We sell small petrol generators to homeowners, and they keep asking for something that takes over by itself in a power cut. I want a wall-mounted automatic transfer switch. It feeds the house from the mains, starts the generator when the mains fails, moves the load across and moves it back afterwards. The generators go up to 8 kW, 230 V single-phase or 230/400 V three-phase, 50 Hz. They have a 12 V battery, an electric starter, a choke, and an ignition that stops when earthed. Lights should be back within 30 seconds if the engine catches first time, and the battery must stay charged between cuts. The two sources must never be joined, even if part of the switching has stuck. Assume faults up to 3 kA behind the house breaker and 4 kV surges.

It hangs indoors, 5 to 40 °C, IP30, on two 6 mm screws. The usual space is 280 mm wide and 410 mm high, and it may stand 190 mm off the wall with the keys in. One person hangs it, so keep it under 6 kg. Three cables, up to 6 mm² a core, come in from below through M25 glands. The engine lead has a round six-pole plug; its socket needs a 20 mm hole and three M3 screws on a 32 mm circle. The owner must be able to see the state and switch automatic mode on or off without opening anything. Only an electrician gets inside, so it locks, and it should stay shut when someone tugs the door edge with 50 N.

We expect 3,000 a year. I need it out of the factory for 150 euro or less, wired and tested. How we make it and what we buy in is up to you.

---

**What 8 kW and two live sources ask**

Single-phase, 8,000 W / 230 V = 35 A. That current may run through any live pole and the neutral, so every pole is sized for 35 A. A generator has its own neutral, so the neutral switches too: four poles per source. Mains, generator and load then need 3 × 4 = 12 terminals.

The hardest requirement is that the sources stay apart with something stuck. Control logic alone cannot promise that.

**Choosing the changeover**

| Choice | Alternative | Why it loses |
|---|---|---|
| Two four-pole contactors | Motor-driven changeover switch | Stays where it is if its motor or control fails. With contactors, the mains itself feeds its contactor's coil through a resting relay, so a flat battery does not cut the house off. |
| Contactors of our own, one design used twice | Two bought contactors | At an assumed €35 each they take €70 of the €150. Ours spread their tools over 6,000 a year. |
| Mechanical interlock plus auxiliary switches | Auxiliary switches only | If an auxiliary switch sticks closed, the second contactor can close on the first. |
| Contactors side by side | One above the other | A second 68 mm case makes the body 388 mm. With 38.5 mm of lugs and 8 mm of socket it is 434.5 mm, over the 410. |
| Folded steel body | Moulded box | A large mould for 3,000 a year works against the price. |

**Fitting it into 280 × 410**

The body is 250 × 320 × 140 mm. From the bottom up it holds the terminal strip, the contactor pair on a 35 mm rail, and the control board. The pair is 112 mm wide, or 129 mm with its end stops. The charger stands at the left, beside the mounting plate. Strip, pair and board mount on that plate; strip and pair go on at the bench, with their power leads.

**The pin that keeps the sources apart**

A brass pin, 4.9 mm across and 8.4 mm long, slides between the two contactors. Its ends are 45° cones, and the ends of each moving carrier slope to match. With both open, each slope stands 1.7 mm above its cone. While the slopes bear on the cones, the two carriers can therefore descend 3.4 mm between them. A carrier that goes on to its full 4 mm slides past the pin's tip and leaves the other 0.2 mm. Contacts touch after 3 mm, so if one set is welded, the other carrier stops after 0.4 mm. Joining the sources would take 3 + 3 = 6 mm, so a millimetre lost to play does no harm.

The pin would push the cases apart, so two steel ties lie under their screws. A keeper through the pin's slot holds it in its sleeve.

**Contacts and magnet**

- Each pole breaks twice, with 3 mm at each break, so 6 mm in series.
- The magnet moves 4 mm. The last 1 mm compresses the bridge springs.
- Bridge spring: 0.5 mm wire, 4.1 mm mean diameter, 5 coils. Rate = 80,000 × 0.5⁴ / (8 × 4.1³ × 5) = 1.8 N/mm. Compressed 2.7 mm it gives 4.9 N a bridge.
- The copper bridge is 5 × 1.9 = 9.5 mm² at its neck: 3.7 A/mm².
- The return spring gives about 3.9 N when shut. The magnet then holds 4 × 4.9 + 3.9 = 23.5 N, plus the auxiliary switch. I estimate 30 N of pull at 85% voltage with a hot coil, which is a thin margin.
- A steel chute round each break draws the arc off the tips and cools it.

**Staying awake through the outage**

The board runs from the engine's battery, which a bought 13.6 V, 1.5 A charger keeps full. The board senses both sources and works choke, starter and stop wire. I allow 2 s before cranking and 5 s of warm-up.

**A door that locks and lifts off**

The door is a 197 × 267 mm tray with a 2.5 mm gap all round, in front of an 11 mm lip. It turns on a welded lower pin and a sprung upper pin. Pulling the upper pin down 7.5 mm brings it level with the door's edge, and the door tilts out. Four lamps and a latching button sit in the door, so the owner needs no key.

The lock cam is 2.28 mm S355. A 50 N tug at the door edge is 52 N at the cam. Taken at its tip, the stress beside the square hole is 52 × 30.4 / (8.8 × 2.28² / 6) = 207 MPa, against a yield of 355.

**Pieces, materials and processes**

| Pieces | Material | Process | What it asks of the shape |
|---|---|---|---|
| Shell, top, bottom, door, board cover, strap, anchor | DC01, 0.91 mm | Laser, press brake, powder coat | Inside radius of one thickness, corner reliefs |
| Lock cam | S355, zinc plated | Laser, press brake | Flat under the washer |
| Mounting plate | Galvanised DX51D, 1.52 mm | Turret punch | Tapped collars for the M4 screws |
| Contactor base, housing, lid, guards, carrier, bobbin | PA6-GF30 V0 | Injection moulding | 0.5° draft, thin even walls |
| Terminal base | PBT-GF30 V0 | Injection moulding | Same |
| Links, fixed contacts | Brass C260, plated | Stamping | Tapped M4 collars |
| Bridges, shading rings | Copper ETP | Stamping | Round corners |
| Contact tips | AgNi | Press, sinter, braze | Flat seat |
| Magnet cores | M400-50A | Stamp, stack, grind | Flat pole faces |
| Pivot pin; interlock pin and sleeve | S235; brass C360 | Turning | Chamfers, running clearance |
| Overlay, terminal cover | PC; PC V0 | Steel-rule die | Flat, rounded corners |

The price settles the body: laser and brake need no press tools, and the bottom panel is the top's mirror image with cable and socket holes added.

**Bought in**

Charger, lamps, button, lock, socket, rail, end stops, auxiliary switches, grommets and fasteners are standard items.

**Order of assembly**

1. Weld and coat body and door.
2. Fit earth bar, grommets and socket.
3. Build each contactor, join the pair through the sleeve, and add the ties.
4. Fit strip, rail and pair to the plate, and lay the power leads.
5. Hang the plate on its four studs; add charger, board, looms and covers.
6. Dress the door, connect it, stand it on its pivot and release the upper pin.
7. Test earthing, insulation and a staged outage.

**Check against the brief**

| Target | Verdict |
|---|---|
| 8 kW, 35 A a pole | To be tested for temperature rise |
| Sources never joined | Met: with one set closed or welded, the other carrier moves 0.4 mm at most, 3 mm needed |
| Power back in 30 s | To be tested; 7 s plus cranking on a first-time start |
| Engine control, load moved across and back, battery kept charged | To be tested with the engine |
| 3 kA fault | To be tested; bridges may lift and weld |
| 4 kV surge | To be tested |
| 280 × 410 mm, 190 mm off the wall | Met: 250.5 × 366.5, and 170 with both keys |
| Under 6 kg | Met by estimate: 4.5 to 5 kg with wiring |
| Two 6 mm screws | Met: 7 mm keyhole slots |
| 5 to 40 °C | To be tested; 20 W / (0.24 m² × 5.5 W/m²K) = 15 K rise |
| IP30 | To be tested |
| Three M25 entries, 6 mm² cores | Met: 25.3 mm holes, room for locknuts up to 34 mm across corners, M4 clamp screws |
| Engine socket | Met: 20.5 mm hole, three 3.4 mm holes on 32 mm |
| State and automatic mode from outside | Met: four lamps, one button |
| Locked door, 50 N | To be tested; cam at 207 MPa |
| €150 | Not costed; parts, tool shares, wiring and testing must be added up before release. Own contactors, body panels without press tools and bought standard parts serve it |

**Trade-offs and open points**

- After a full 3 kA fault the contactor may need changing. The interlock still keeps the other one open, so a welded mains set also keeps the generator off the house. This stays open: the buyer must say whether changing a contactor is allowed. If not, the bridge springs and the magnet must be stronger.
- The magnet's hold at low voltage is the first thing to measure. Its pull-in across the 4 mm gap isn't shown yet and has to be worked out too. If either falls short, the coil must be rewound before release.
- There is no gasket. The door gap equals the 2.5 mm IP3X probe, so only the lip behind it stops the probe.
- Sixteen power leads are dressed by hand, which costs labour.
- The door stops against the frame at 105° and is not made to be forced further.

design.py (build123d, millimetres) builds the pieces and their assembly, and ends with product, the parts list, where each made piece names the folder of its shop programs. Its other words: bodies: what moves as one, the first standing still; joins: how the copies of a body hold; joints: a tree, each at 0 in the pose drawn; holds_by: the pair that keeps a setting, or hand, or load; stops: copies that meet at the end of a range; followers: pushed along until they touch; springs: their two ends; order: each copy with the way it comes from, and how far; show: about six seconds of the product at work; stands: false if it is held, hung or bolted down; mounted: what a wall, door or bench holds; pushed: stays until it is moved on; yearly: how many are made in a year; spec: the ratings, loads, sizes and flows of such a product; harnesses: wires and cables with their ends, holds and runs, cut to length. Part 1 of 2:

FILE: design.py
"""Wall-mounted automatic transfer switch with generator start, 230/400 V, 8 kW."""
from math import cos, radians, sin

from build123d import *


# Cabinet: its front is at y = 0
WIDTH, DEPTH, HEIGHT = 250, 140, 320
UNDERSIDE = 8  # the control socket stands out below
MID, ROOF = UNDERSIDE + HEIGHT / 2, UNDERSIDE + HEIGHT
SHEET, HEAVY = 0.91, 1.52  # 20 and 16 gauge; every bend has one thickness as its inside radius
HALF, BEND = SHEET / 2, 2 * SHEET
FRAME, RECESS, LIP = 24, 16, 11
OPEN_X, OPEN_Z = WIDTH / 2 - FRAME, HEIGHT / 2 - FRAME
BACK_Y = DEPTH - SHEET
LUG_X, LUG_CORNER = 73, 1.5
LUG = [(-21, -22), (21, -22), (21, 0), (9, 38.5), (-9, 38.5), (-21, 0)]
KEYHOLE_D, KEYHOLE_Z, KEYSLOT_D, KEYSLOT_Z = 12.5, 17.5, 7, 26.5  # for 6 mm wall screws
ENTRY_D, ENTRY_XS, ENTRY_Y = 25.3, (-48, 0, 48), 100  # gland holes M25
SOCKET_X, SOCKET_Y, SOCKET_D, SOCKET_CIRCLE = -82, 62, 20, 32
SOCKET_SCREWS = [(SOCKET_CIRCLE / 2 * cos(radians(a)), SOCKET_CIRCLE / 2 * sin(radians(a))) for a in (0, 120, 240)]
EARTH_Y, EARTH_Z = 60, 68
PE_X, PE_Y, PE_W, PE_L, PE_STUD, PE_PITCH = 78, 72, 14, 80, 32, 16  # earth bar on the floor
PE_STUDS, PE_TAPS = [(0, s * PE_STUD) for s in (-1, 1)], [(0, s * PE_PITCH) for s in (-1, 0, 1)]
ANCHOR_Y, ANCHOR_L, ANCHOR_H, ANCHOR_FOOT = 117, 128, 26, 14  # the entering cables are tied to it
FILM, PLASTIC_SHEET = 0.25, 1
LABELS = {"Wiring label": (96, 105), "Rating label": (56, 20), "Terminal label": (110, 22), "Serial label": (60, 20)}

# Door
DOOR_GAP, DOOR_Y, DOOR_EDGE = 2.5, 1, 12.5
DOOR_X, DOOR_Z = OPEN_X - DOOR_GAP, OPEN_Z - DOOR_GAP
FACE_Y, INSIDE_Y = DOOR_Y - FILM, DOOR_Y + SHEET
HINGE_X, HINGE_Y, PIN_D, PIN_HOLE = -93, 7, 4, 4.3
PIN_LENGTH, PIN_GROOVE, PIN_PULL = 38, 18.5, 7.5
HANDLE_L, HANDLE_DROP, HANDLE_R = 20, 10, 6
PIVOT_COLLAR, PIVOT_SPIGOT, PIVOT_L = 7.5, 4.1, 5
CLIP_D, CLIP_T = 3.2, 0.6  # DIN 6799
GUIDE_Z = MID + OPEN_Z + 5 - PIN_LENGTH
CLIP_ZS = PIN_GROOVE, MID + DOOR_Z - SHEET - CLIP_T - GUIDE_Z
LAMP_X, LAMP_ZS, LAMP_HOLE = -52, [270 - 28 * i for i in range(4)], 10.3
BUTTON_Z, BUTTON_HOLE, BUTTON_TRAVEL = 100, 22.5, 3  # 22 mm hole, IEC 60947-5-1
LOCK_X, LOCK_HOLE, LOCK_FLATS, LOCK_LENGTH = 65, 19.3, 16.3, 21
CAM_T, CAM_W, CAM_REACH, CAM_SQUARE, CAM_KNEE = 2.28, 16, 34, 7, 11
CAM_Y = FACE_Y + LOCK_LENGTH + 1
CAM_CRANK = CAM_Y - (RECESS + SHEET + 0.8)  # room for bends and paint behind the door stop
KEY_T, KEY_EYE, RING_R = 1.8, 19.5, 7
DOOR_STUD_X, DOOR_STUD_Z = -65, 68

# Mounting plate and what stands on it
PLATE_W, PLATE_Z0, PLATE_Z1 = 166, 38, 286
STUD_FLANGE, STUD_HOLE, NUT_H = 0.8, 6, 4.7
PLATE_Y = BACK_Y - STUD_FLANGE - NUT_H - HEAVY
STUDS = [(x, z) for z in (59, 276) for x in (-69, 69)]
COLLAR_H = 1.4  # extruded and tapped M4
RAIL_Z, RAIL_LENGTH, RAIL_H = 170, 150, 7.5  # DIN rail, EN 60715
RAIL_Y = PLATE_Y - RAIL_H
RAIL_SCREWS = [(x, RAIL_Z) for x in (-67, 67)]
BOARD_W, BOARD_T, BOARD_Z, STANDOFF, STANDOFF_D = 104, 1.6, 242, 10, 4.2
BOARD_LOW, BOARD_HIGH = -8, 80
BOARD_Y = PLATE_Y + HEAVY - STANDOFF
BOARD_HOLES = [(x, y) for y in (13, 39) for x in (-47.5, 47.5)]
BOARD_PLUGS = {"J1": -37.5, "J2": -47.5, "J3": -26, "J4": -44, "J5": -27.9, "J6": -11.8, "J7": 4.3, "J8": 20.4}  # x of pin 1
SHIELD_W, SHIELD_DEPTH, SHIELD_H, SHIELD_Z, SHIELD_FOOT = 110, 52, 89, 233, 16
SHIELD_NOTCH, SHIELD_FOOT_H = 25, 12
SHIELD_SCREWS = [(x, SHIELD_Z + SHIELD_NOTCH + SHIELD_FOOT_H / 2) for x in (-64, 64)]
CHARGER_X, CHARGER_Z, CHARGER_W, CHARGER_H, CHARGER_DEPTH = -103, 138, 36, 86, 32
STRAP_W, STRAP_SCREW = 24, (-77, CHARGER_Z)
TIES = [(-72, PLATE_Y, 203), (72, PLATE_Y, 203), (-72, PLATE_Y, 228), (-66, INSIDE_Y, 256), (-66, INSIDE_Y, 200)]

# Terminal strip
DRAFT, WALL = 0.5, 2
WAYS, WAY_PITCH, ROW_PITCH, STRIP_Z = 12, 12, 17, 84
WAY_XS = [(i - (WAYS - 1) / 2) * WAY_PITCH for i in range(WAYS)]
STRIP_L, STRIP_W, STRIP_H, LINK_SEAT, STRIP_END = 166, 32, 26, 14, 78
LINK_W, LINK_L = 9.8, 26
STRIP_SCREWS = [(s * STRIP_END, STRIP_Z + s * 7) for s in (-1, 1)]
COVER_POSTS = [(s * STRIP_END, -s * 7) for s in (-1, 1)]
PLATE_TAPS = [*RAIL_SCREWS, *STRIP_SCREWS, *SHIELD_SCREWS, STRAP_SCREW]

# Contactor: x across the poles, y up
CASE_W, CASE_H, BASE_H, END_STOP_W = 56, 68, 54, 8.5
CASE_XS = -CASE_W / 2, CASE_W / 2  # tied side to side, which sets the interlock
SPLIT_Z, DECK_Z, TOP_Z, LID_Z, LID_H = 26, 55, 76, 82, 40
FLANGE_T = 2.5
FOOT_Y, FOOT_SLOT, FOOT_H, CATCH, HOOK_W, HOOK_XS = 17.65, 1.2, 5.4, 1.8, 8, (-19, 0, 19)  # DIN foot
RELEASE_X, RELEASE_W, RELEASE_END, RELEASE_Z = 3.5, 10, 41, -2.6  # the catch's pull tab
CASE_SCREW_X, CASE_SCREW_Y = 23, 30.5
CASE_SCREWS = [(a * CASE_SCREW_X, b * CASE_SCREW_Y) for a in (-1, 1) for b in (-1, 1)]
SIDE_DIMPLES = [(y, 46) for y in (-16, 16)]
POLE_PITCH, CHAMBER_W, TERMINAL_Y = 13.2, 11.6, 26
THROAT_Y, PILLAR_W, PILLAR_L = 14, 4.6, 5  # pillars part the arc chambers from the terminals
LID_SCREWS = [(-s * POLE_PITCH, s * (THROAT_Y + PILLAR_L / 2)) for s in (1, -1)]
POLE_XS = [(i - 1.5) * POLE_PITCH for i in range(4)]
POLES = [(x, 0) for x in POLE_XS]
STROKE, OVERTRAVEL, RESIDUAL_GAP = 4, 1, 0.2
CORE_L, CORE_STACK, YOKE, MID_LEG, POLE_Z = 44, 16, 7, 12, 24
ARMATURE_Z, BAR_Z, CROSS_PIN_Z = POLE_Z + STROKE, 51, 48
STACK_ROOM = CORE_STACK + 0.5  # a stack may be half a lamination out
FORK_T, CROSS_PIN_L = 2.6, 22
SHADE_T, SHADE_W, SHADED = 1.52, 1.7, 3.6
PAD_T, CORE_Z = 1.5, WALL + 1  # the core squeezes its pad by a third
BOBBIN_Z, BOBBIN_H, CHEEK, CHEEK_W, CHEEK_H = CORE_Z + YOKE, 22, 1.5, 32.4, 29.2
BOBBIN_BORE = STACK_ROOM + 0.4, MID_LEG + 0.8
COIL_W, COIL_H, COIL_R, WRAP_T = 30.6, 26.4, 7, 0.5
TAB_T, TAB_X = 0.76, 5.5  # 4.8 mm tabs, IEC 61210
TAB = [(15.2, 22), (18.2, 22), (18.2, 29), (7.9, 29), (7.9, 41), (3.1, 41), (3.1, 26), (15.2, 26)]
CONTACT_Z, TIP_D, TIP_H, TIP_Y = 63, 5, 1, 8.75
CONTACT_T, NECK_W, CONTACT_SCREW_Y = 1.9, 8.2, 18
SEAT_Z = CONTACT_Z - CONTACT_T
CONTACT = [(s * x, y) for s in (1, -1) for x, y in [(NECK_W / 2, 5.5), (NECK_W / 2, 20), (5.4, 20), (5.4, 31)][::s]]
CHUTE_T, CHUTE_W, CHUTE_Y0, CHUTE_Y1, CHUTE_Z, CHUTE_H = 0.61, 11.2, 6.4, THROAT_Y - 0.2, 64.6, 7.4
BRIDGE_T, BRIDGE_Z = 1.9, CONTACT_Z + 2 * TIP_H + STROKE - OVERTRAVEL
BRIDGE = [(s * x, s * y) for s in (1, -1) for x, y in [(3.5, -11.6), (3.5, -4.7), (2.5, -4.7), (2.5, 4.7), (3.5, 4.7), (3.5, 11.6)]]
POST_W, POST_T, WINDOW_Z = 10.7, 9, 78
RETURN_SPRING = dict(wire=0.9, outer=24, fitted_length=BAR_Z - YOKE - BOBBIN_Z - BOBBIN_H)
BRIDGE_SPRING = dict(wire=0.5, outer=4.6, fitted_length=WINDOW_Z - BRIDGE_Z - BRIDGE_T)
PIN_SPRING = dict(wire=0.5, outer=5.5, fitted_length=PIN_GROOVE - HEAVY)
SHUTTLE_D, SHUTTLE_L, SHUTTLE_Z, SHUTTLE_CONE, SHUTTLE_TRAVEL = 4.9, 8.4, 50.3, 1.95, 1.6
SLEEVE_BORE, SLEEVE_D, SLEEVE_L, SLEEVE_FLANGE, SLEEVE_FLANGE_T = 5, 6.8, 4.4, 8.4, 2
KEEPER_D, KEEPER_L, KEEPER_SLOT = 1, 8, 1.2
AUX_X, AUX_Z, AUX_W, AUX_L, AUX_H, AUX_TRAVEL = 20, 35.8, 6.4, 19.8, 10, 3
PLUNGER_Y, LEAD_HOLE, LEAD_HOLE_D = -2.5, (14, 14), 6
TAG_AT, TAG_SIZE = (-9, -12), (22, 8)
LUG_T, RING_T = 1, 0.8  # wire ends under the screws
SENSED_WAYS = 0, 3, 4, 5, 6, 7  # these also carry a ring lug for the controller
CUT = Mode.SUBTRACT


def facing(x, y, z, spin=0):
    """A place whose z axis points at the viewer."""
    return Location((x, y, z), (90, 0, spin))


def rearward(x, y, z):
    return Location((x, y, z), (-90, 0, 0))


def block(w, h, z0, z1, at=((0, 0),), draft=0, mode=Mode.ADD, plane=Plane.XY):
    """Rectangles sketched at z0 and extruded to z1, narrowing by the draft."""
    with BuildSketch(plane.offset(z0)) as sketch:
        with Locations(*at):
            Rectangle(w, h)
    extrude(sketch.sketch, z1 - z0, taper=draft, mode=mode)


def disc(d, z0, z1, at=((0, 0),), draft=0, mode=Mode.ADD, plane=Plane.XY):
    """Round bosses or holes of diameter d at z0, narrowing by the draft toward z1."""
    radii = (d / 2, d / 2 - abs(z1 - z0) * sin(radians(draft)))[:: 1 if z1 > z0 else -1]
    with Locations(plane.offset((z0 + z1) / 2)), Locations(*at):
        Cone(*radii, abs(z1 - z0), mode=mode) if draft else Cylinder(d / 2, abs(z1 - z0), mode=mode)


def folded(points, t, z0, z1, plane=Plane.XY):
    """Sheet folded along its middle line, from z0 to z1."""
    with BuildSketch(plane.offset(z0)) as section:
        with BuildLine():
            FilletPolyline(*points, radius=1.5 * t)
        trace(line_width=t)
    extrude(section.sketch, z1 - z0, dir=plane.z_dir)


def blank(points, corner, t):
    with BuildSketch() as outline:
        Polygon(*points, align=None)
        fillet(outline.vertices(), corner)
    extrude(outline.sketch, t)


def collars(at, t=HEAVY):
    """Tapped M4 collars under a sheet that lies on z = 0."""
    disc(4 + t, -COLLAR_H, 0, at)
    disc(4, -COLLAR_H, t, at, mode=CUT)


# ---- Cabinet
def make_shell():
    """Back and sides in one, each side with its stile, recess and door stop."""
    side = [(WIDTH / 2 - HALF, DEPTH - HALF), (WIDTH / 2 - HALF, HALF), (OPEN_X + HALF, HALF), (OPEN_X + HALF, RECESS + HALF), (OPEN_X - LIP, RECESS + HALF)]
    with BuildPart() as part:
        folded([(-x, y) for x, y in reversed(side)] + side, SHEET, -HEIGHT / 2, HEIGHT / 2)
        with BuildSketch(Plane.XZ):  # mitres
            Polygon((0, OPEN_Z), (OPEN_X + BEND, OPEN_Z), (OPEN_X + BEND, OPEN_Z + BEND), (WIDTH / 2 - BEND, HEIGHT / 2 - BEND), (WIDTH / 2 - BEND, HEIGHT), (0, HEIGHT), align=None)
            mirror(about=Plane.YZ)
            mirror(about=Plane.XZ)
        extrude(amount=-2 * RECESS, mode=CUT)
    return part.part


def make_top():
    """The end panel with its rail of the frame; its outer face is z = 0."""
    inner, sill = WIDTH / 2 - SHEET, HALF - FRAME
    with BuildPart() as part:
        folded([(BACK_Y, -HALF), (HALF, -HALF), (HALF, sill), (RECESS + HALF, sill), (RECESS + HALF, -FRAME - LIP)], SHEET, -inner, inner, Plane.YZ)
        fillet(part.edges().filter_by(Axis.Z).group_by(Axis.Y)[-1], 1)
        with BuildSketch(Plane.XZ):  # mitres
            Polygon((OPEN_X, -2 * FRAME), (inner, -2 * FRAME), (inner, -BEND), (inner - SHEET, -BEND), (OPEN_X + BEND, BEND - FRAME), (OPEN_X, BEND - FRAME), align=None)
            mirror(about=Plane.YZ)
        extrude(amount=-2 * RECESS, mode=CUT)
        block(BEND, 2 * BEND, -BEND, 0, [(-inner, 0), (inner, 0)], mode=CUT)
        block(2 * LIP + 0.5, 4, -2 * FRAME, -BEND, [(-OPEN_X, RECESS), (OPEN_X, RECESS)], mode=CUT)  # room for the upright stops
        disc(PIN_HOLE, -FRAME, SHEET - FRAME, [(HINGE_X, HINGE_Y)], mode=CUT)
    return part.part


def make_bottom():
    top = make_top()
    with BuildPart() as part:
        add(top.mirror(Plane.XY))
        disc(ENTRY_D, 0, SHEET, [(x, ENTRY_Y) for x in ENTRY_XS], mode=CUT)
        disc(SOCKET_D + 0.5, 0, SHEET, [(SOCKET_X, SOCKET_Y)], mode=CUT)
        disc(3.4, 0, SHEET, [(SOCKET_X + x, SOCKET_Y + y) for x, y in SOCKET_SCREWS], mode=CUT)
    return part.part


def make_lug():
    with BuildPart() as part:
        blank(LUG, LUG_CORNER, HEAVY)
        with BuildSketch():
            with Locations((0, KEYHOLE_Z)):
                Circle(KEYHOLE_D / 2)
            SlotCenterPoint((0, (KEYHOLE_Z + KEYSLOT_Z) / 2), (0, KEYSLOT_Z), KEYSLOT_D)
        extrude(amount=HEAVY, mode=CUT)
    return part.part


def make_cable_anchor():
    """An angle behind the entries, with two slots for each cable's tie"""
    with BuildPart() as part:
        folded([(ANCHOR_FOOT, HALF), (HALF, HALF), (HALF, ANCHOR_H)], SHEET, -ANCHOR_L / 2, ANCHOR_L / 2, Plane.YZ)
        with BuildSketch(Plane.XZ), Locations(*[(x + s * 8, ANCHOR_H - 9) for x in ENTRY_XS for s in (-1, 1)]):
            SlotOverall(11, 3, rotation=90)
        extrude(amount=-SHEET, mode=CUT)
    return part.part


def make_earth_bar():
    """One screw for the protective conductor of each cable"""
    with BuildPart() as part:
        with BuildSketch():
            RectangleRounded(PE_W, PE_L, 2)
        extrude(amount=HEAVY)
        disc(STUD_HOLE, 0, HEAVY, PE_STUDS, mode=CUT)
        collars(PE_TAPS)
    return part.part


def door_holes():
    with BuildSketch() as holes:
        with Locations(*[(LAMP_X, z - MID) for z in LAMP_ZS]):
            Circle(LAMP_HOLE / 2)
        with Locations((0, BUTTON_Z - MID)):
            Circle(BUTTON_HOLE / 2)
        with BuildSketch(mode=Mode.PRIVATE) as lock:
            Circle(LOCK_HOLE / 2)
            Rectangle(LOCK_FLATS, LOCK_HOLE, mode=Mode.INTERSECT)
        with Locations((LOCK_X, 0)):
            add(lock.sketch)
    return holes.sketch


def make_door():
    """A tray; the edge on the lock side is deeper and meets the door stop."""
    x, z, relief = DOOR_X - HALF, DOOR_Z - HALF, BEND + 0.5
    with BuildPart() as part:
        folded([(-x, DOOR_EDGE), (-x, HALF), (x, HALF), (x, RECESS - DOOR_Y)], SHEET, relief - DOOR_Z, DOOR_Z - relief)
        folded([(DOOR_EDGE, -z), (HALF, -z), (HALF, z), (DOOR_EDGE, z)], SHEET, relief - DOOR_X, DOOR_X - relief, Plane.YZ)
        extrude(Plane.XZ * door_holes(), -SHEET, mode=CUT)
        disc(PIN_HOLE, -DOOR_Z, DOOR_Z, [(HINGE_X, HINGE_Y - DOOR_Y)], mode=CUT)
    return part.part


def make_overlay():
    with BuildPart() as part:
        with BuildSketch():
            RectangleRounded(2 * (DOOR_X - 2), 2 * (DOOR_Z - 2), 2)
        extrude(amount=FILM)
        extrude(door_holes(), FILM, mode=CUT)
    return part.part


def make_label(name):
    with BuildPart() as part:
        with BuildSketch():
            RectangleRounded(*LABELS[name], 1)
        extrude(amount=FILM)
    return part.part


def make_pin_guide():
    """A channel in the door's corner: its lower leg guides the pin and seats the spring, its upper leg stops the clip"""
    x, y, top = SHEET - DOOR_X - HINGE_X, HINGE_Y - INSIDE_Y, PIN_GROOVE - PIN_PULL
    with BuildPart() as part:
        folded([(x, HEAVY / 2), (9, HEAVY / 2), (9, top - HEAVY / 2), (x, top - HEAVY / 2)], HEAVY, -y, y, Plane.XZ)
        disc(PIN_HOLE, 0, HEAVY, mode=CUT)
        disc(PIN_SPRING["outer"] + 0.4, top - HEAVY, top, mode=CUT)
    return part.part


def make_hinge_pin():
    """Bent to a finger handle; one clip takes the spring, the other stops under the door's edge."""
    with BuildPart() as part:
        with BuildLine(Plane.XZ):
            FilletPolyline((0, PIN_LENGTH), (0, -HANDLE_DROP), (HANDLE_L, -HANDLE_DROP), radius=HANDLE_R)
        with BuildSketch(Plane.XY.offset(PIN_LENGTH)):
            Circle(PIN_D / 2)
        sweep()
        chamfer(part.faces().filter_by(GeomType.PLANE).edges(), 0.3)
        for z in CLIP_ZS:
            disc(PIN_D + 1, z - 0.1, z + CLIP_T, mode=CUT)
            disc(CLIP_D, z - 0.1, z + CLIP_T)
    return part.part


def make_pivot_pin():
    """Plug-welded into the door's lower edge; its collar carries the door on the sill"""
    with BuildPart() as part:
        disc(PIN_D, -PIVOT_L, 0)
        chamfer(part.edges().sort_by(Axis.Z)[0], 0.5)
        disc(PIVOT_COLLAR, 0, DOOR_GAP)
        disc(PIVOT_SPIGOT, DOOR_GAP, DOOR_GAP + SHEET)
    return part.part


def make_mounting_plate():
    with BuildPart() as part:
        block(PLATE_W, PLATE_Z1 - PLATE_Z0, 0, HEAVY, [(0, (PLATE_Z0 + PLATE_Z1) / 2)])
        disc(STUD_HOLE, 0, HEAVY, STUDS, mode=CUT)
        disc(STANDOFF_D, 0, HEAVY, [(x, BOARD_Z + y) for x, y in BOARD_HOLES], mode=CUT)
        collars(PLATE_TAPS)
    return part.part


def make_board_cover():
    """A hat over the control board, open above and below for air and wires."""
    side = [(SHIELD_W / 2 - HALF, HALF - SHIELD_DEPTH), (SHIELD_W / 2 - HALF, -HALF), (SHIELD_W / 2 + SHIELD_FOOT, -HALF)]
    with BuildPart() as part:
        folded([(-x, y) for x, y in reversed(side)] + side, SHEET, 0, SHIELD_H)
        block(2 * SHIELD_W, 2 * (SHIELD_DEPTH - 7), 0, SHIELD_NOTCH, mode=CUT)  # clears the looms, and the power leads as the cover is taken out
        block(2 * SHIELD_W, 8, SHIELD_NOTCH + SHIELD_FOOT_H, SHIELD_H, mode=CUT)  # the feet stop short of the plate's nuts
        disc(5, 0, SHEET, [(x, z - SHIELD_Z) for x, z in SHIELD_SCREWS], mode=CUT, plane=Plane.XZ)
    return part.part


def make_charger_strap():
    right, left, front = CHARGER_X + CHARGER_W / 2 + HALF, CHARGER_X - CHARGER_W / 2 - SHEET, BACK_Y - CHARGER_DEPTH - HALF
    with BuildPart() as part:
        folded([(STRAP_SCREW[0] + 6, PLATE_Y - HALF), (right, PLATE_Y - HALF), (right, front), (left, front), (left, front + 10)], SHEET, -STRAP_W / 2, STRAP_W / 2)
        disc(4.5, -PLATE_Y, SHEET - PLATE_Y, [(STRAP_SCREW[0], 0)], mode=CUT, plane=Plane.XZ)
    return part.part


def make_lock_cam():
    """Cranked toward the door stop, and driven by the plug's square."""
    low, high = CAM_T / 2, CAM_T / 2 - CAM_CRANK
    with BuildPart() as part:
        folded([(-CAM_W / 2, low), (CAM_KNEE, low), (CAM_KNEE + 8, high), (CAM_REACH, high)], CAM_T, -CAM_W / 2, CAM_W / 2)
        ends = part.edges().filter_by(Axis.Y).group_by(Axis.X)
        fillet(ends[0] + ends[-1], 6)
        block(CAM_SQUARE + 0.2, CAM_SQUARE + 0.2, -CAM_T, 0, mode=CUT, plane=Plane.XZ)
    return part.part


def make_control_board():
    with BuildPart() as part:
        block(BOARD_W, BOARD_HIGH - BOARD_LOW, 0, BOARD_T, [(0, (BOARD_LOW + BOARD_HIGH) / 2)])
        disc(3.2, 0, BOARD_T, BOARD_HOLES, mode=CUT)
    return part.part


# ---- Terminal strip
def make_terminal_base():
    ways = [(x, 0) for x in WAY_XS]
    with BuildPart() as part:
        block(STRIP_L, STRIP_W, 0, WALL)
        block(WAYS * WAY_PITCH + 2.6, STRIP_W, WALL, STRIP_H, draft=DRAFT)
        block(LINK_W + 0.7, STRIP_W + 2, STRIP_H, LINK_SEAT, ways, DRAFT, CUT)  # leaves the barriers
        block(LINK_W, LINK_L - 2, LINK_SEAT, WALL, ways, DRAFT, CUT)
        block(LINK_W, 4, LINK_SEAT, WALL, [(x, s * STRIP_W / 2) for x in WAY_XS for s in (-1, 1)], DRAFT, CUT)
        disc(5.4, WALL, LINK_SEAT, ways, DRAFT)
        disc(1.8, LINK_SEAT - 7, LINK_SEAT, ways, mode=CUT)
        disc(5.4, WALL, STRIP_H, COVER_POSTS, DRAFT)
        disc(1.85, STRIP_H, STRIP_H - 7, COVER_POSTS, DRAFT, CUT)
        disc(4.5, 0, WALL, [(x, z - STRIP_Z) for x, z in STRIP_SCREWS], mode=CUT)
    return part.part


def make_terminal_link():
    with BuildPart() as part:
        with BuildSketch():
            RectangleRounded(LINK_W, LINK_L, 1)
            Circle(1.2, mode=CUT)
        extrude(amount=HEAVY)
        collars([(0, -ROW_PITCH / 2), (0, ROW_PITCH / 2)])
    return part.part


def make_terminal_cover():
    with BuildPart() as part:
        with BuildSketch():
            RectangleRounded(STRIP_L, STRIP_W, 2)
        extrude(amount=PLASTIC_SHEET)
        disc(3, 0, PLASTIC_SHEET, COVER_POSTS, mode=CUT)
    return part.part


# ---- Contactor
def both_ends(y, xs=POLE_XS):
    return [(x, s * y) for s in (1, -1) for x in xs]


def tab_grooves():
    with BuildPart() as part:
        with BuildSketch(Plane.XY.offset(SPLIT_Z)):
            Polygon(*TAB, align=None)
            offset(amount=0.1, kind=Kind.INTERSECTION)
            mirror(about=Plane.YZ)
        extrude(amount=-TAB_T)
    return part.part


def make_contactor_base():
    hooks = [(x, FOOT_Y - 1) for x in HOOK_XS]
    with BuildPart() as part:
        block(CASE_W, CASE_H, SPLIT_Z - FLANGE_T, SPLIT_Z)
        block(CASE_W, BASE_H, SPLIT_Z - FLANGE_T, 0, draft=DRAFT)
        block(CASE_W - 2 * WALL, BASE_H - 2 * WALL, SPLIT_Z, WALL, draft=DRAFT, mode=CUT)
        block(WALL, 24, WALL, CORE_Z + 2, [(s * (STACK_ROOM + WALL) / 2, 0) for s in (-1, 1)])  # the core's seat
        block(8, 3, WALL, CORE_Z + 2, both_ends(CORE_L / 2 + 1.65, [0]))
        block(50, 2.5, -FOOT_H, 0, [(0, FOOT_Y + 1.25)])  # DIN foot: shoulder and three fixed hooks
        block(HOOK_W, 2, -FOOT_H, -FOOT_SLOT, hooks)
        with BuildSketch(Plane.YZ):  # their lead-in lets the case swing onto the rail
            Polygon((FOOT_Y - 0.6, -FOOT_SLOT), (FOOT_Y - 2, -FOOT_SLOT), (FOOT_Y - 2, -FOOT_SLOT - 0.5), align=None)
        extrude(amount=CASE_W / 2, both=True, mode=CUT)
        block(HOOK_W, 3, 0, WALL, [(x, y - 0.5) for x, y in hooks], mode=CUT)
        block(13, 2.5, -FOOT_H, 0, [(18.5, -FOOT_Y - 1.25)])
        block(31, 7, 0, WALL, [(-5.5, -CORE_L / 2 + 3.5)], mode=CUT)  # DIN foot: the catch is a spring arm in a window
        block(30, WALL, -FOOT_H, WALL - 0.3, [(-6.5, -FOOT_Y - WALL / 2)])
        block(6, 4, -FOOT_H, 0, [(-24, -FOOT_Y - 2)])
        with BuildSketch(Plane.YZ.offset(4)):
            Polygon((-FOOT_Y, -FOOT_H), (CATCH - FOOT_Y, -FOOT_SLOT - 0.5), (CATCH - FOOT_Y, -FOOT_SLOT), (-FOOT_Y, -FOOT_SLOT), align=None)
        extrude(amount=4.5)
        with BuildSketch(Plane.YZ.offset(RELEASE_X)):  # a screwdriver in this tab's eye draws the catch off the rail
            Polygon((-RELEASE_END, -FOOT_H), (-FOOT_Y - WALL, -FOOT_H), (-FOOT_Y - WALL, RELEASE_Z), (-RELEASE_END, RELEASE_Z - 0.4), align=None)
        extrude(amount=RELEASE_W / 2, both=True)
        block(6, 3, -FOOT_H, 0, [(RELEASE_X, 4 - RELEASE_END)], mode=CUT)
        block(2.4, 10, WALL, AUX_Z, [(AUX_X, PLUNGER_Y)], DRAFT)  # carries the auxiliary switch
        block(7, WALL, WALL, SPLIT_Z - FLANGE_T, [(AUX_X + 3.5, PLUNGER_Y)], DRAFT)
        disc(LEAD_HOLE_D, -BASE_H / 2, WALL + 1 - BASE_H / 2, [LEAD_HOLE], mode=CUT, plane=Plane.XZ)
        add(tab_grooves(), mode=CUT)
        disc(3.2, SPLIT_Z - FLANGE_T, SPLIT_Z, CASE_SCREWS, mode=CUT)
        disc(3, SPLIT_Z, SPLIT_Z + 2, [(x, -30.4) for x in (-18.4, 18.4)])  # pegs that locate the pole housing
    return part.part


def side_holes():
    """The seat of the interlock's sleeve and two dimples, in the right wall."""
    with BuildPart() as part:
        disc(SLEEVE_D + 0.1, CASE_W / 2 - WALL - 1, CASE_W, [(0, SHUTTLE_Z)], plane=Plane.YZ)
        disc(SLEEVE_FLANGE + 0.3, (CASE_W - SLEEVE_FLANGE_T) / 2, CASE_W, [(0, SHUTTLE_Z)], plane=Plane.YZ)
        disc(3.5, CASE_W / 2 - 1, CASE_W, SIDE_DIMPLES, plane=Plane.YZ)
    return part.part


def make_pole_housing():
    """A skirt round the armature, a deck, and four arc chambers."""
    floor, side, holes = DECK_Z + WALL, 2 * POLE_PITCH - PILLAR_W / 4, side_holes()
    with BuildPart() as part:
        block(CASE_W, CASE_H, SPLIT_Z, TOP_Z, draft=DRAFT)
        block(CASE_W - 2 * WALL, CASE_H - 2 * WALL, SPLIT_Z, DECK_Z, draft=DRAFT, mode=CUT)
        block(6.4, 6, DECK_Z, SPLIT_Z, CASE_SCREWS, DRAFT)
        disc(2.4, SPLIT_Z, DECK_Z - 5, CASE_SCREWS, DRAFT, CUT)
        block(14, WALL, DECK_Z, BOBBIN_Z + BOBBIN_H, both_ends(11.5, (-20, 20)), DRAFT)  # these hold bobbin and core down against the magnet's pull
        block(14, 3, DECK_Z, AUX_Z + 5, both_ends(9.7, [AUX_X]), DRAFT)  # seat of the auxiliary switch
        block(AUX_W + 0.3, AUX_L + 0.3, AUX_Z, AUX_Z + AUX_H, [(AUX_X, 0)], DRAFT, CUT)
        block(CHAMBER_W, CASE_H + 2, TOP_Z, floor, POLES, DRAFT, CUT)
        block(POST_W + 0.4, POST_T + 0.4, DECK_Z, floor, POLES, mode=CUT)
        for y in (TIP_Y, TERMINAL_Y - 4.1):  # ribs under the fixed contacts
            block(CASE_W - 2 * WALL, 1.9, floor, SEAT_Z, both_ends(y, [0]), DRAFT)
        block(CASE_W - 2 * WALL, 3.6, floor, SEAT_Z, both_ends(CASE_H / 2 - 2.3, [0]), DRAFT)  # this one also keeps fingers out
        disc(5, floor, SEAT_Z, both_ends(CONTACT_SCREW_Y), DRAFT)
        disc(1.85, SEAT_Z, DECK_Z + 0.9, both_ends(CONTACT_SCREW_Y), DRAFT, CUT)
        for w, xs in ((PILLAR_W, (-POLE_PITCH, 0, POLE_PITCH)), (PILLAR_W / 2, (-side, side))):
            block(w, PILLAR_L, floor, TOP_Z, both_ends(THROAT_Y + PILLAR_L / 2, xs), DRAFT)
            block(w, 10, floor, CHUTE_Z, both_ends(THROAT_Y - 4, xs), DRAFT)  # ledges hold the contact's neck straight and carry the arc chute
            block(w, 1.5, floor, CHUTE_Z + 2, both_ends(CHUTE_Y0 - 0.8, xs), DRAFT)
        disc(1.85, TOP_Z, TOP_Z - 10, LID_SCREWS, DRAFT, CUT)
        add([holes, holes.mirror(Plane.YZ)], mode=CUT)
    return part.part


def make_contactor_lid():
    tongue = CHUTE_Z + CHUTE_H + 0.1
    with BuildPart() as part:
        block(CASE_W - 1, LID_H, TOP_Z, LID_Z, draft=DRAFT)
        block(CHUTE_W, 8.6, TOP_Z, tongue, both_ends(CHUTE_Y1 - 4.3), DRAFT)  # tongues lap the walls between the poles and hold the chutes down
        block(CHUTE_W - 2.8, 9.5, tongue, LID_Z - 2.5, both_ends(11.4), DRAFT, CUT)
        block(CASE_W, 10, TOP_Z, TOP_Z + WALL, both_ends(CHUTE_Y1 + 5, [0]), mode=CUT)  # laps over the guards
        block(POST_W + 0.6, POST_T + 0.6, TOP_Z, LID_Z, POLES, DRAFT, CUT)
        disc(4.6, LID_Z - 2.5, LID_Z, LID_SCREWS, mode=CUT)
        disc(2.4, TOP_Z, LID_Z, LID_SCREWS, mode=CUT)
        block(*TAG_SIZE, LID_Z - 0.6, LID_Z, [TAG_AT], mode=CUT)
        block(10, 11, LID_Z - 1, LID_Z, [(-3, 12.5)], mode=CUT)  # seat and dimples for a clip-on block
        disc(3.5, LID_Z - 1, LID_Z, both_ends(9.5, POLE_XS[-1:]), mode=CUT)
    return part.part


def make_finger_guard():
    """Covers four terminals; its inner fingers turn the arc's gas toward the wire mouths, away from the front."""
    inner, outer = THROAT_Y, CASE_H / 2 - 0.5
    with BuildPart() as part:
        block(CASE_W - 1, outer - inner, TOP_Z, TOP_Z + WALL, [(0, (inner + outer) / 2)])
        block(NECK_W, 1.8, TOP_Z, TOP_Z - 6, [(x, inner + 0.9) for x in POLE_XS], DRAFT)
        block(CHAMBER_W - 0.4, 1.5, TOP_Z, TOP_Z - 7, [(x, outer - 0.75) for x in POLE_XS], DRAFT)
        disc(7, TOP_Z, TOP_Z + WALL, [(x, TERMINAL_Y) for x in POLE_XS], mode=CUT)
        disc(2.4, TOP_Z, TOP_Z + WALL, LID_SCREWS[:1], mode=CUT)
    return part.part


def make_marker_tag():
    with BuildPart() as part:
        with BuildSketch():
            RectangleRounded(TAG_SIZE[0] - 0.4, TAG_SIZE[1] - 0.4, 0.5)
        extrude(amount=PLASTIC_SHEET)
    return part.part


def make_carrier(drilled=True):
    """A crossbar with four windowed posts; its sloping ends drive the interlock pin."""
    end, fork = CASE_W / 2 - 2.7, (STACK_ROOM + FORK_T) / 2
    low = (Align.CENTER, Align.MIN)
    with BuildPart() as part:
        with BuildSketch(Plane.XZ):
            Polygon((3 - end, BAR_Z), (end - 3, BAR_Z), (end, BAR_Z + 3), (end, DECK_Z), (-end, DECK_Z), (-end, BAR_Z + 3), align=None)
            with Locations(*[(x, DECK_Z) for x in POLE_XS]):
                Rectangle(POST_W, LID_Z - DECK_Z, align=low)
            with Locations((-fork, BAR_Z - 6.5), (fork, BAR_Z - 6.5)):
                Rectangle(FORK_T, 6.5, align=low)
        extrude(amount=POST_T / 2, taper=DRAFT)
        with BuildSketch(Plane.XZ):
            for w, z0, z1 in ((5.4, DECK_Z, BRIDGE_Z - 3), (5.4, BRIDGE_Z, WINDOW_Z), (7.4, WINDOW_Z - 4, WINDOW_Z)):
                with Locations(*[(x, z0) for x in POLE_XS]):
                    Rectangle(w, z1 - z0, align=low)
        extrude(amount=POST_T / 2, taper=-DRAFT, mode=CUT)
        mirror(about=Plane.XZ)
        disc(3.2, WINDOW_Z - 1.2, WINDOW_Z + 1, POLES)  # spring pegs
        if drilled:
            disc(2, -CASE_W / 4, CASE_W / 4, [(0, CROSS_PIN_Z)], mode=CUT, plane=Plane.YZ)
    return part.part


def e_core(back, face):
    """An E of laminations with its back and its pole faces at the given heights."""
    window, way = (CORE_L - MID_LEG) / 2 - YOKE, 1 if face > back else -1
    block(CORE_STACK, CORE_L, back, face)
    block(CORE_STACK, window, back + way * YOKE, face, both_ends((MID_LEG + window) / 2, [0]), mode=CUT)


def make_fixed_core(stock=0):
    with BuildPart() as part:
        e_core(CORE_Z, POLE_Z + stock)
        block(CORE_STACK, MID_LEG, POLE_Z - RESIDUAL_GAP, POLE_Z + 1, mode=CUT)  # so that the armature lets go
        block(CORE_STACK, SHADE_W, POLE_Z - 2, POLE_Z + 1, both_ends(CORE_L / 2 - SHADED - SHADE_W / 2, [0]), mode=CUT)
    return part.part


def make_armature(stock=0):
    with BuildPart() as part:
        e_core(BAR_Z, ARMATURE_Z - stock)
        disc(2.1, -CORE_STACK, CORE_STACK, [(0, CROSS_PIN_Z)], mode=CUT, plane=Plane.YZ)
    return part.part


def make_shading_ring():
    with BuildPart() as part:
        with BuildSketch():
            RectangleRounded(STACK_ROOM + 2 * SHADE_W, SHADED + 2 * SHADE_W - 0.1, 1)
            Rectangle(STACK_ROOM, SHADED + 0.1, mode=CUT)
        extrude(amount=SHADE_T)
    return part.part


def make_bobbin():
    with BuildPart() as part:
        block(CORE_STACK + 3.2, BOBBIN_H - CHEEK, 0, MID_LEG / 2 + 1.6, [(0, BOBBIN_H / 2)], DRAFT, plane=Plane.XZ)
        fillet(part.edges().group_by(Axis.Y)[0].filter_by(Axis.Z), 1.5)
        block(CHEEK_W, CHEEK, 0, CHEEK_H / 2, [(0, CHEEK / 2), (0, BOBBIN_H - CHEEK / 2)], DRAFT, plane=Plane.XZ)
        mirror(about=Plane.XZ)
        block(*BOBBIN_BORE, BOBBIN_H, 0, draft=DRAFT, mode=CUT)
    return part.part


def make_coil():
    with BuildPart() as part:
        with BuildSketch():
            RectangleRounded(COIL_W, COIL_H, COIL_R)
            RectangleRounded(CORE_STACK + 3.2, MID_LEG + 3.2, 1.5, mode=CUT)
        extrude(amount=BOBBIN_H - 2 * CHEEK)
    return part.part


def make_coil_wrap():
    """Polyester tape from cheek to cheek."""
    with BuildPart() as part:
        with BuildSketch():
            RectangleRounded(COIL_W + 2 * WRAP_T, COIL_H + 2 * WRAP_T, COIL_R + WRAP_T)
            RectangleRounded(COIL_W, COIL_H, COIL_R, mode=CUT)
        extrude(amount=BOBBIN_H - 2 * CHEEK)
    return part.part


def make_core_pad():
    """Cushions and preloads the core, and shuts the floor's windows between it and the rail."""
    with BuildPart() as part:
        with BuildSketch():
            Rectangle(CORE_STACK + 16, CORE_L + 4)
            with Locations(*both_ends(CORE_L / 2 + 2, [0])):
                Rectangle(9, 4, mode=CUT)
            with GridLocations(STACK_ROOM + WALL, 0, 2, 1):
                Rectangle(WALL + 0.4, 25, mode=CUT)
        extrude(amount=PAD_T)
    return part.part


def make_coil_tab():
    with BuildPart() as part:
        blank(TAB, 0.6, TAB_T)
    return part.part


def make_fixed_contact():
    with BuildPart() as part:
        blank(CONTACT, 0.6, CONTACT_T)
        collars([(0, TERMINAL_Y)], CONTACT_T)
        disc(2.4, 0, CONTACT_T, [(0, CONTACT_SCREW_Y)], mode=CUT)
    return part.part


def make_arc_chute():
    """A vented steel U round one break, clear of both contacts: it draws the arc off the tips, splits and cools it."""
    x, y = (CHUTE_W - CHUTE_T) / 2, CHUTE_Y1 - CHUTE_T / 2
    with BuildPart() as part:
        folded([(-x, CHUTE_Y0), (-x, y), (x, y), (x, CHUTE_Y0)], CHUTE_T, 0, CHUTE_H)
        disc(3, -CHUTE_Y1, CHUTE_T - CHUTE_Y1, [(0, CHUTE_H / 2)], mode=CUT, plane=Plane.XZ)
    return part.part


def make_contact_bridge():
    with BuildPart() as part:
        blank(BRIDGE, 0.4, BRIDGE_T)
    return part.part


def make_contact_tip():
    with BuildPart() as part:
        disc(TIP_D, 0, TIP_H)
        chamfer(part.edges().sort_by(Axis.Z)[-1], 0.3)
    return part.part


def make_interlock_pin():
    """Shuttles between the two carriers, so that only one can go down; a keeper through its slot holds it in the sleeve"""
    with BuildPart() as part:
        disc(SHUTTLE_D, -SHUTTLE_L / 2, SHUTTLE_L / 2)
        chamfer(part.edges().filter_by(GeomType.CIRCLE), SHUTTLE_CONE)
        with BuildSketch(Plane.XZ):
            SlotCenterToCenter(2 * SHUTTLE_TRAVEL, KEEPER_SLOT, rotation=90)
        extrude(amount=SHUTTLE_D, both=True, mode=CUT)
    return part.part


def make_interlock_sleeve():
    """Guides the pin in one bore and dowels the two pole housings together"""
    with BuildPart() as part:
        disc(SLEEVE_D, -SLEEVE_L / 2, SLEEVE_L / 2)
        disc(SLEEVE_FLANGE, -SLEEVE_FLANGE_T / 2, SLEEVE_FLANGE_T / 2)
        disc(SLEEVE_BORE, -SLEEVE_L, SLEEVE_L, mode=CUT)
        disc(KEEPER_D, -SLEEVE_FLANGE, SLEEVE_FLANGE, mode=CUT, plane=Plane.XZ)
    return part.part


def make_case_tie():
    """Lies under a case screw of each contactor, so that the interlock can't wedge them apart"""
    pitch = CASE_W - 2 * CASE_SCREW_X
    with BuildPart() as part:
        with BuildSketch():
            RectangleRounded(pitch + 7, 6.4, 2)
            with GridLocations(pitch, 0, 2, 1):
                Circle(1.55, mode=CUT)
        extrude(amount=SHEET)
    return part.part


def make_spring(wire, outer, fitted_length):
    return make_ring(outer, outer - 2 * wire, fitted_length)


# ---- Bought parts
def make_ring(outer, bore, height):
    with BuildPart() as part:
        disc(outer, 0, height)
        disc(bore, 0, height, mode=CUT)
    return part.part


def make_nut(d, flats, height):
    with BuildPart() as part:
        with BuildSketch():
            RegularPolygon(flats / 2, 6, major_radius=False)
            Circle(d / 2, mode=CUT)
        extrude(amount=height)
    return part.part


def make_screw(d, length, head_d, head_h):
    with BuildPart() as part:
        disc(head_d, 0, head_h)
        fillet(part.edges().sort_by(Axis.Z)[-1], 0.4 * d)
        disc(d, -length, 0)
        for size in ((d, d / 4), (d / 4, d)):
            block(*size, head_h - 0.4 * d, head_h, mode=CUT)
    return part.part


def make_terminal_screw(length):
    """M4, with a captive spring washer and a square clamp plate whose underside is z = 0."""
    plate, stack = 1, 1.8
    screw = Pos(0, 0, stack) * make_screw(4, length, 7, 2.8)
    with BuildPart() as part:
        block(LINK_W, 9, 0, plate)
        fillet(part.edges().filter_by(Axis.Z), 1)
        disc(7.6, plate, stack)
        add(screw)
    return part.part


def make_aux_switch():
    with BuildPart() as part:
        block(AUX_W, AUX_L, 0, AUX_H)
        disc(2.5, AUX_H - AUX_TRAVEL - 2, AUX_H, [(0, PLUNGER_Y)], mode=CUT)
    return part.part


def make_aux_plunger():
    """Opens the contact in its first millimetre, before the main poles touch, and has travel left when the magnet is shut."""
    with BuildPart() as part:
        disc(2.4, AUX_H - 2, AUX_H + AUX_TRAVEL + 0.5, [(0, PLUNGER_Y)])
    return part.part


def make_weld_stud():
    with BuildPart() as part:
        disc(6.5, 0, STUD_FLANGE)
        disc(5, 0, 16)
    return part.part


def make_e_clip():
    with BuildPart() as part:
        add(make_ring(7, CLIP_D, CLIP_T))
        block(4, 2.7, 0, CLIP_T, [(2, 0)], mode=CUT)
    return part.part


def make_rail():
    """DIN rail 35 x 7.5, EN 60715."""
    with BuildPart() as part:
        block(RAIL_LENGTH, 27, 0, RAIL_H)
        block(RAIL_LENGTH, 35, RAIL_H - 1, RAIL_H)
        block(RAIL_LENGTH, 25, 1, RAIL_H, mode=CUT)
        with BuildSketch(), GridLocations(25, 0, 6, 1):
            SlotOverall(15, 5.3)
        extrude(amount=1, mode=CUT)
    return part.part


def make_end_stop():
    """Screwed end bracket for the DIN rail, EN 60715"""
    with BuildPart() as part:
        block(END_STOP_W, 46, -4, 28)
        chamfer(part.edges().filter_by(Axis.X).group_by(Axis.Z)[-1], 8)
        block(END_STOP_W, 35, -1, 0, mode=CUT)
        block(END_STOP_W, 31, -4, -1, mode=CUT)
        disc(6, 14, 28, mode=CUT)
    return part.part


def make_grommet():
    with BuildPart() as part:
        disc(31, -2, SHEET + 2)
        fillet(part.edges().filter_by(GeomType.CIRCLE), 1.2)
        disc(32, 0, SHEET, mode=CUT)
        disc(ENTRY_D, 0, SHEET)
        disc(20, -1, SHEET + 2, mode=CUT)  # the fitter pierces the membrane
    return part.part


def make_control_socket():
    with BuildPart() as part:
        disc(SOCKET_CIRCLE + 8, -2, 0)
        disc(SOCKET_D, -UNDERSIDE, 12)
        disc(SOCKET_D - 3, -UNDERSIDE, 2, mode=CUT)
        disc(1.5, -6, 2, [(5 * cos(radians(a)), 5 * sin(radians(a))) for a in range(0, 360, 60)])
        disc(3.4, -2, 0, SOCKET_SCREWS, mode=CUT)
    return part.part


def make_charger():
    with BuildPart() as part:
        block(CHARGER_W, CHARGER_H, 0, CHARGER_DEPTH)
        fillet(part.edges().filter_by(Axis.Y), 2)
    return part.part


def make_lamp_holder():
    with BuildPart() as part:
        disc(13.5, 0, 2.5)
        chamfer(part.edges().sort_by(Axis.Z)[-1], 0.8)
        disc(10, -12, 0)
        disc(8.5, -17, -12)
        block(0.5, 2, -22, -17, [(0, -2.5), (0, 2.5)])
    return part.part


def make_lamp_lens():
    with BuildPart() as part:
        disc(11.5, 2.5, 6.5)
        fillet(part.edges().sort_by(Axis.Z)[-1], 1)
    return part.part


def make_button_bezel():
    """22 mm device, IEC 60947-5-1."""
    with BuildPart() as part:
        disc(30, 3.5, 10)
        fillet(part.edges().filter_by(GeomType.CIRCLE), 1.5)
        disc(28, 0, 4.5)
        disc(22, -18, 0)
        disc(23.4, 5.5 - BUTTON_TRAVEL, 10, mode=CUT)
    return part.part


def make_button_cap():
    with BuildPart() as part:
        disc(23, 5.5, 9.5)
        fillet(part.edges().sort_by(Axis.Z)[-1], 0.8)
    return part.part


def make_button_block():
    with BuildPart() as part:
        block(30, 30, -26, -18)
        block(22, 32, -52, -26)
        block(1, 32, -52, -50, mode=CUT)
        disc(6, 9, 11, [(0, -33), (0, -45)], mode=CUT, plane=Plane.YZ)
    return part.part


def make_lock_housing():
    with BuildPart() as part:
        disc(19, -LOCK_LENGTH, 0)
        block(16, 20, -LOCK_LENGTH, 0, mode=Mode.INTERSECT)
        disc(23, 0, 3.5)
        chamfer(part.edges().sort_by(Axis.Z)[-1], 2.5)
        disc(13.1, -LOCK_LENGTH, 3.5, mode=CUT)
        disc(15.1, 2, 3.5, mode=CUT)
    return part.part


def make_lock_plug():
    seat = FACE_Y - CAM_Y
    with BuildPart() as part:
        disc(15, 2, 3.5)
        disc(13, seat, 2)
        block(CAM_SQUARE, CAM_SQUARE, seat - CAM_T + 0.2, seat)
        disc(4, seat - CAM_T, seat + 6, mode=CUT)
        block(KEY_T + 0.1, 6.1, -11, 3.5, mode=CUT)
    return part.part


def make_key():
    """Along z, as it sits in the lock."""
    with BuildPart() as part:
        with BuildSketch(Plane.YZ):
            with Locations((0, 15)):
                RectangleRounded(20, 17, 7)
            Polygon((-4.5, 10), (-4.5, 3.5), (-3, 3.5), (-3, -9), (-1, -11), (1, -11), (3, -9), (1.8, -7), (3, -5), (1.5, -3), (3, -1), (3, 3.5), (4.5, 3.5), (4.5, 10), align=None)
            with Locations((0, KEY_EYE)):
                Circle(2, mode=CUT)
        extrude(amount=KEY_T / 2, both=True)
    return part.part


def make_key_ring():
    with BuildPart() as part:
        Torus(RING_R, 0.6)
    return part.part


def make_tie_mount():
    with BuildPart() as part:
        block(12.5, 12.5, 0, 1)
        block(7, 7, 1, 3.6)
        block(7, 3.4, 1, 2.6, mode=CUT)
    return part.part


if __name__ == "__main__":
    cases = [facing(x, RAIL_Y, RAIL_Z) for x in CASE_XS]  # generator, mains
    ends = [Rot(0, 0, 0), Rot(0, 0, 180)]
    flip = Rot(0, 180, 0)
    strip, lock, button = facing(0, PLATE_Y, STRIP_Z), facing(LOCK_X, FACE_Y, MID), facing(0, FACE_Y, BUTTON_Z)
    lamps = [facing(LAMP_X, FACE_Y, z) for z in LAMP_ZS]
    hinge, socket = Pos(HINGE_X, HINGE_Y, GUIDE_Z), Pos(SOCKET_X, SOCKET_Y, UNDERSIDE)
    studs = [facing(x, BACK_Y, z) for x, z in STUDS] + [Location((SHEET - WIDTH / 2, EARTH_Y, EARTH_Z), (0, 90, 0)), rearward(DOOR_STUD_X, INSIDE_Y, DOOR_STUD_Z)]
    studs += [Pos(PE_X + x, PE_Y + y, UNDERSIDE + SHEET) for x, y in PE_STUDS]
    seats = [s * Pos(0, 0, STUD_FLANGE + NUT_H + t) for s, t in zip(studs, [HEAVY] * 4 + [LUG_T] * 2 + [HEAVY] * 2)]
    earth, interlock = Pos(PE_X, PE_Y, UNDERSIDE + SHEET + STUD_FLANGE + NUT_H), Location((0, RAIL_Y - SHUTTLE_Z, RAIL_Z), (90, 90, 0))
    way_lugs = [LUG_T + RING_T * (n in SENSED_WAYS) for n in range(WAYS)] + [0] * WAYS
    pole_lugs = [2 * LUG_T] * 4 + [LUG_T] * 4, [LUG_T] * 8
    ring = facing(LOCK_X, FACE_Y - KEY_EYE, MID - 1.35 - RING_R)
    lug, stud, nut, washer, grommet = make_lug(), make_weld_stud(), make_nut(5, 8, NUT_H), make_ring(10, 5.3, 1), make_grommet()
    m3x8, m3x6, m4x8, m4x6 = make_screw(3, 8, 5.6, 2.4), make_screw(3, 6, 5.6, 2.4), make_screw(4, 8, 8, 3.1), make_screw(4, 6, 8, 3.1)
    small_screw, lid_screw, case_screw = make_screw(2.2, 6.5, 4.2, 1.8), make_screw(2.2, 9.5, 4.2, 1.8), make_screw(2.9, 9.5, 5.5, 2.4)
    strip_screw, clamp_screw, m3_nut, standoff = make_terminal_screw(10), make_terminal_screw(8), make_nut(3, 5.5, 4), make_ring(STANDOFF_D, 3, STANDOFF)
    holder, lens, lamp_nut, key, link = make_lamp_holder(), make_lamp_lens(), make_nut(10, 13, 4), make_key(), make_terminal_link()
    base, housing, lid, guard, tag = make_contactor_base(), make_pole_housing(), make_contactor_lid(), make_finger_guard(), make_marker_tag()
    core, armature, shade, bobbin, coil, tab = make_fixed_core(), make_armature(), make_shading_ring(), make_bobbin(), make_coil(), make_coil_tab()
    carrier, contact, bridge, tip, cross_pin = make_carrier(), make_fixed_contact(), make_contact_bridge(), make_contact_tip(), make_ring(2.08, 1.3, CROSS_PIN_L)
    return_spring, bridge_spring, e_clip = make_spring(**RETURN_SPRING), make_spring(**BRIDGE_SPRING), make_e_clip()
    pad, wrap, chute, case_tie, aux, plunger = make_core_pad(), make_coil_wrap(), make_arc_chute(), make_case_tie(), make_aux_switch(), make_aux_plunger()
    assembly = Compound(children=[
        Pos(0, 0, MID) * make_shell(),  # Shell-1
        Pos(0, 0, ROOF) * make_top(),  # Top-1
        Pos(0, 0, UNDERSIDE) * make_bottom(),  # Bottom-1
        *[facing(x, DEPTH + HEAVY, ROOF) * lug for x in (-LUG_X, LUG_X)],  # Lug
        *[s * stud for s in studs[:4]],  # Plate stud
        *[s * stud for s in studs[4:]],  # Earth stud
        *[s * Pos(0, 0, STUD_FLANGE) * nut for s in studs],  # Back nut
        *[s * washer for s in seats],  # Lock washer
        *[s * Pos(0, 0, 1) * nut for s in seats],  # Front nut
        earth * make_earth_bar(),  # Earth bar-1
        *[earth * Pos(x, y, HEAVY) * clamp_screw for x, y in PE_TAPS],  # Earth screw
        Pos(0, ANCHOR_Y, UNDERSIDE + SHEET) * make_cable_anchor(),  # Cable anchor-1
        *[Pos(x, ENTRY_Y, UNDERSIDE) * grommet for x in ENTRY_XS],  # Grommet
        socket * make_control_socket(),  # Control socket-1
        *[socket * Pos(x, y, -2) * flip * m3x8 for x, y in SOCKET_SCREWS],  # Socket screw
        *[socket * Pos(x, y, SHEET) * m3_nut for x, y in SOCKET_SCREWS],  # Socket nut

        Location((-WIDTH / 2, 72, 63), (90, -90, 0)) * make_label("Wiring label"),  # Wiring label-1
        Location((WIDTH / 2, DEPTH / 2, 313), (90, 90, 0)) * make_label("Rating label"),  # Rating label-1
        facing(0, PLATE_Y, 54) * make_label("Terminal label"),  # Terminal label-1
        facing(0, PLATE_Y - SHIELD_DEPTH, 292) * make_label("Serial label"),  # Serial label-1
        Pos(0, DOOR_Y, MID) * make_door(),  # Door-1
        facing(0, DOOR_Y, MID) * make_overlay(),  # Overlay-1
        Pos(HINGE_X, HINGE_Y, MID - OPEN_Z) * make_pivot_pin(),  # Pivot pin-1
        hinge * make_pin_guide(),  # Pin guide-1
        hinge * make_hinge_pin(),  # Hinge pin-1
        hinge * Pos(0, 0, HEAVY) * make_spring(**PIN_SPRING),  # Pin spring-1
        *[hinge * Location((0, 0, z), (0, 0, 180)) * e_clip for z in CLIP_ZS],  # Pin clip
        *[p * holder for p in lamps[::3]],  # Red lamp holder
        *[p * holder for p in lamps[1:3]],  # Green lamp holder
        *[p * lens for p in lamps[::3]],  # Red lamp
        *[p * lens for p in lamps[1:3]],  # Green lamp
        *[rearward(LAMP_X, INSIDE_Y, z) * lamp_nut for z in LAMP_ZS],  # Holder nut
        button * make_button_bezel(),  # Button bezel-1
        button * make_button_cap(),  # Button cap-1
        button * make_button_block(),  # Button block-1
        rearward(0, INSIDE_Y, BUTTON_Z) * make_ring(29, 22, 7),  # Button nut-1
        lock * make_lock_housing(),  # Lock housing-1
        lock * make_lock_plug(),  # Lock plug-1
        rearward(LOCK_X, INSIDE_Y, MID) * make_nut(19, 22, 4),  # Lock nut-1
        Location((LOCK_X, CAM_Y, MID), (0, 90, 0)) * make_lock_cam(),  # Lock cam-1
        rearward(LOCK_X, CAM_Y + CAM_T, MID) * make_ring(12, 4.3, 1),  # Cam washer-1
        rearward(LOCK_X, CAM_Y + CAM_T + 1, MID) * m4x8,  # Cam screw-1
        lock * key,  # Key-1
        Location((LOCK_X, FACE_Y - KEY_EYE, MID - 2.45 - 2 * RING_R - KEY_EYE), (0, 0, -25)) * key,  # Key-2
        ring * make_key_ring(),  # Key ring-1
        facing(0, PLATE_Y + HEAVY, 0) * make_mounting_plate(),  # Mounting plate-1
        facing(0, PLATE_Y, RAIL_Z) * make_rail(),  # Rail-1
        *[facing(s * (CASE_W + END_STOP_W / 2), RAIL_Y, RAIL_Z) * make_end_stop() for s in (-1, 1)],  # End stop
        *[facing(x, PLATE_Y - t, z) * m4x6 for (x, z), t in zip(PLATE_TAPS, [1, 1, WALL, WALL] + [SHEET] * 3)],  # Plate screw
        *[facing(x, PLATE_Y + HEAVY, BOARD_Z + y) * standoff for x, y in BOARD_HOLES],  # Standoff
        facing(0, BOARD_Y, BOARD_Z) * make_control_board(),  # Control board-1
        *[facing(x, BOARD_Y - BOARD_T, BOARD_Z + y) * m3x6 for x, y in BOARD_HOLES],  # Board screw
        Pos(0, PLATE_Y, SHIELD_Z) * make_board_cover(),  # Board cover-1
        facing(CHARGER_X, BACK_Y, CHARGER_Z) * make_charger(),  # Charger-1
        Pos(0, 0, CHARGER_Z) * make_charger_strap(),  # Charger strap-1
        *[(facing if y > RECESS else rearward)(x, y, z) * make_tie_mount() for x, y, z in TIES],  # Tie mount
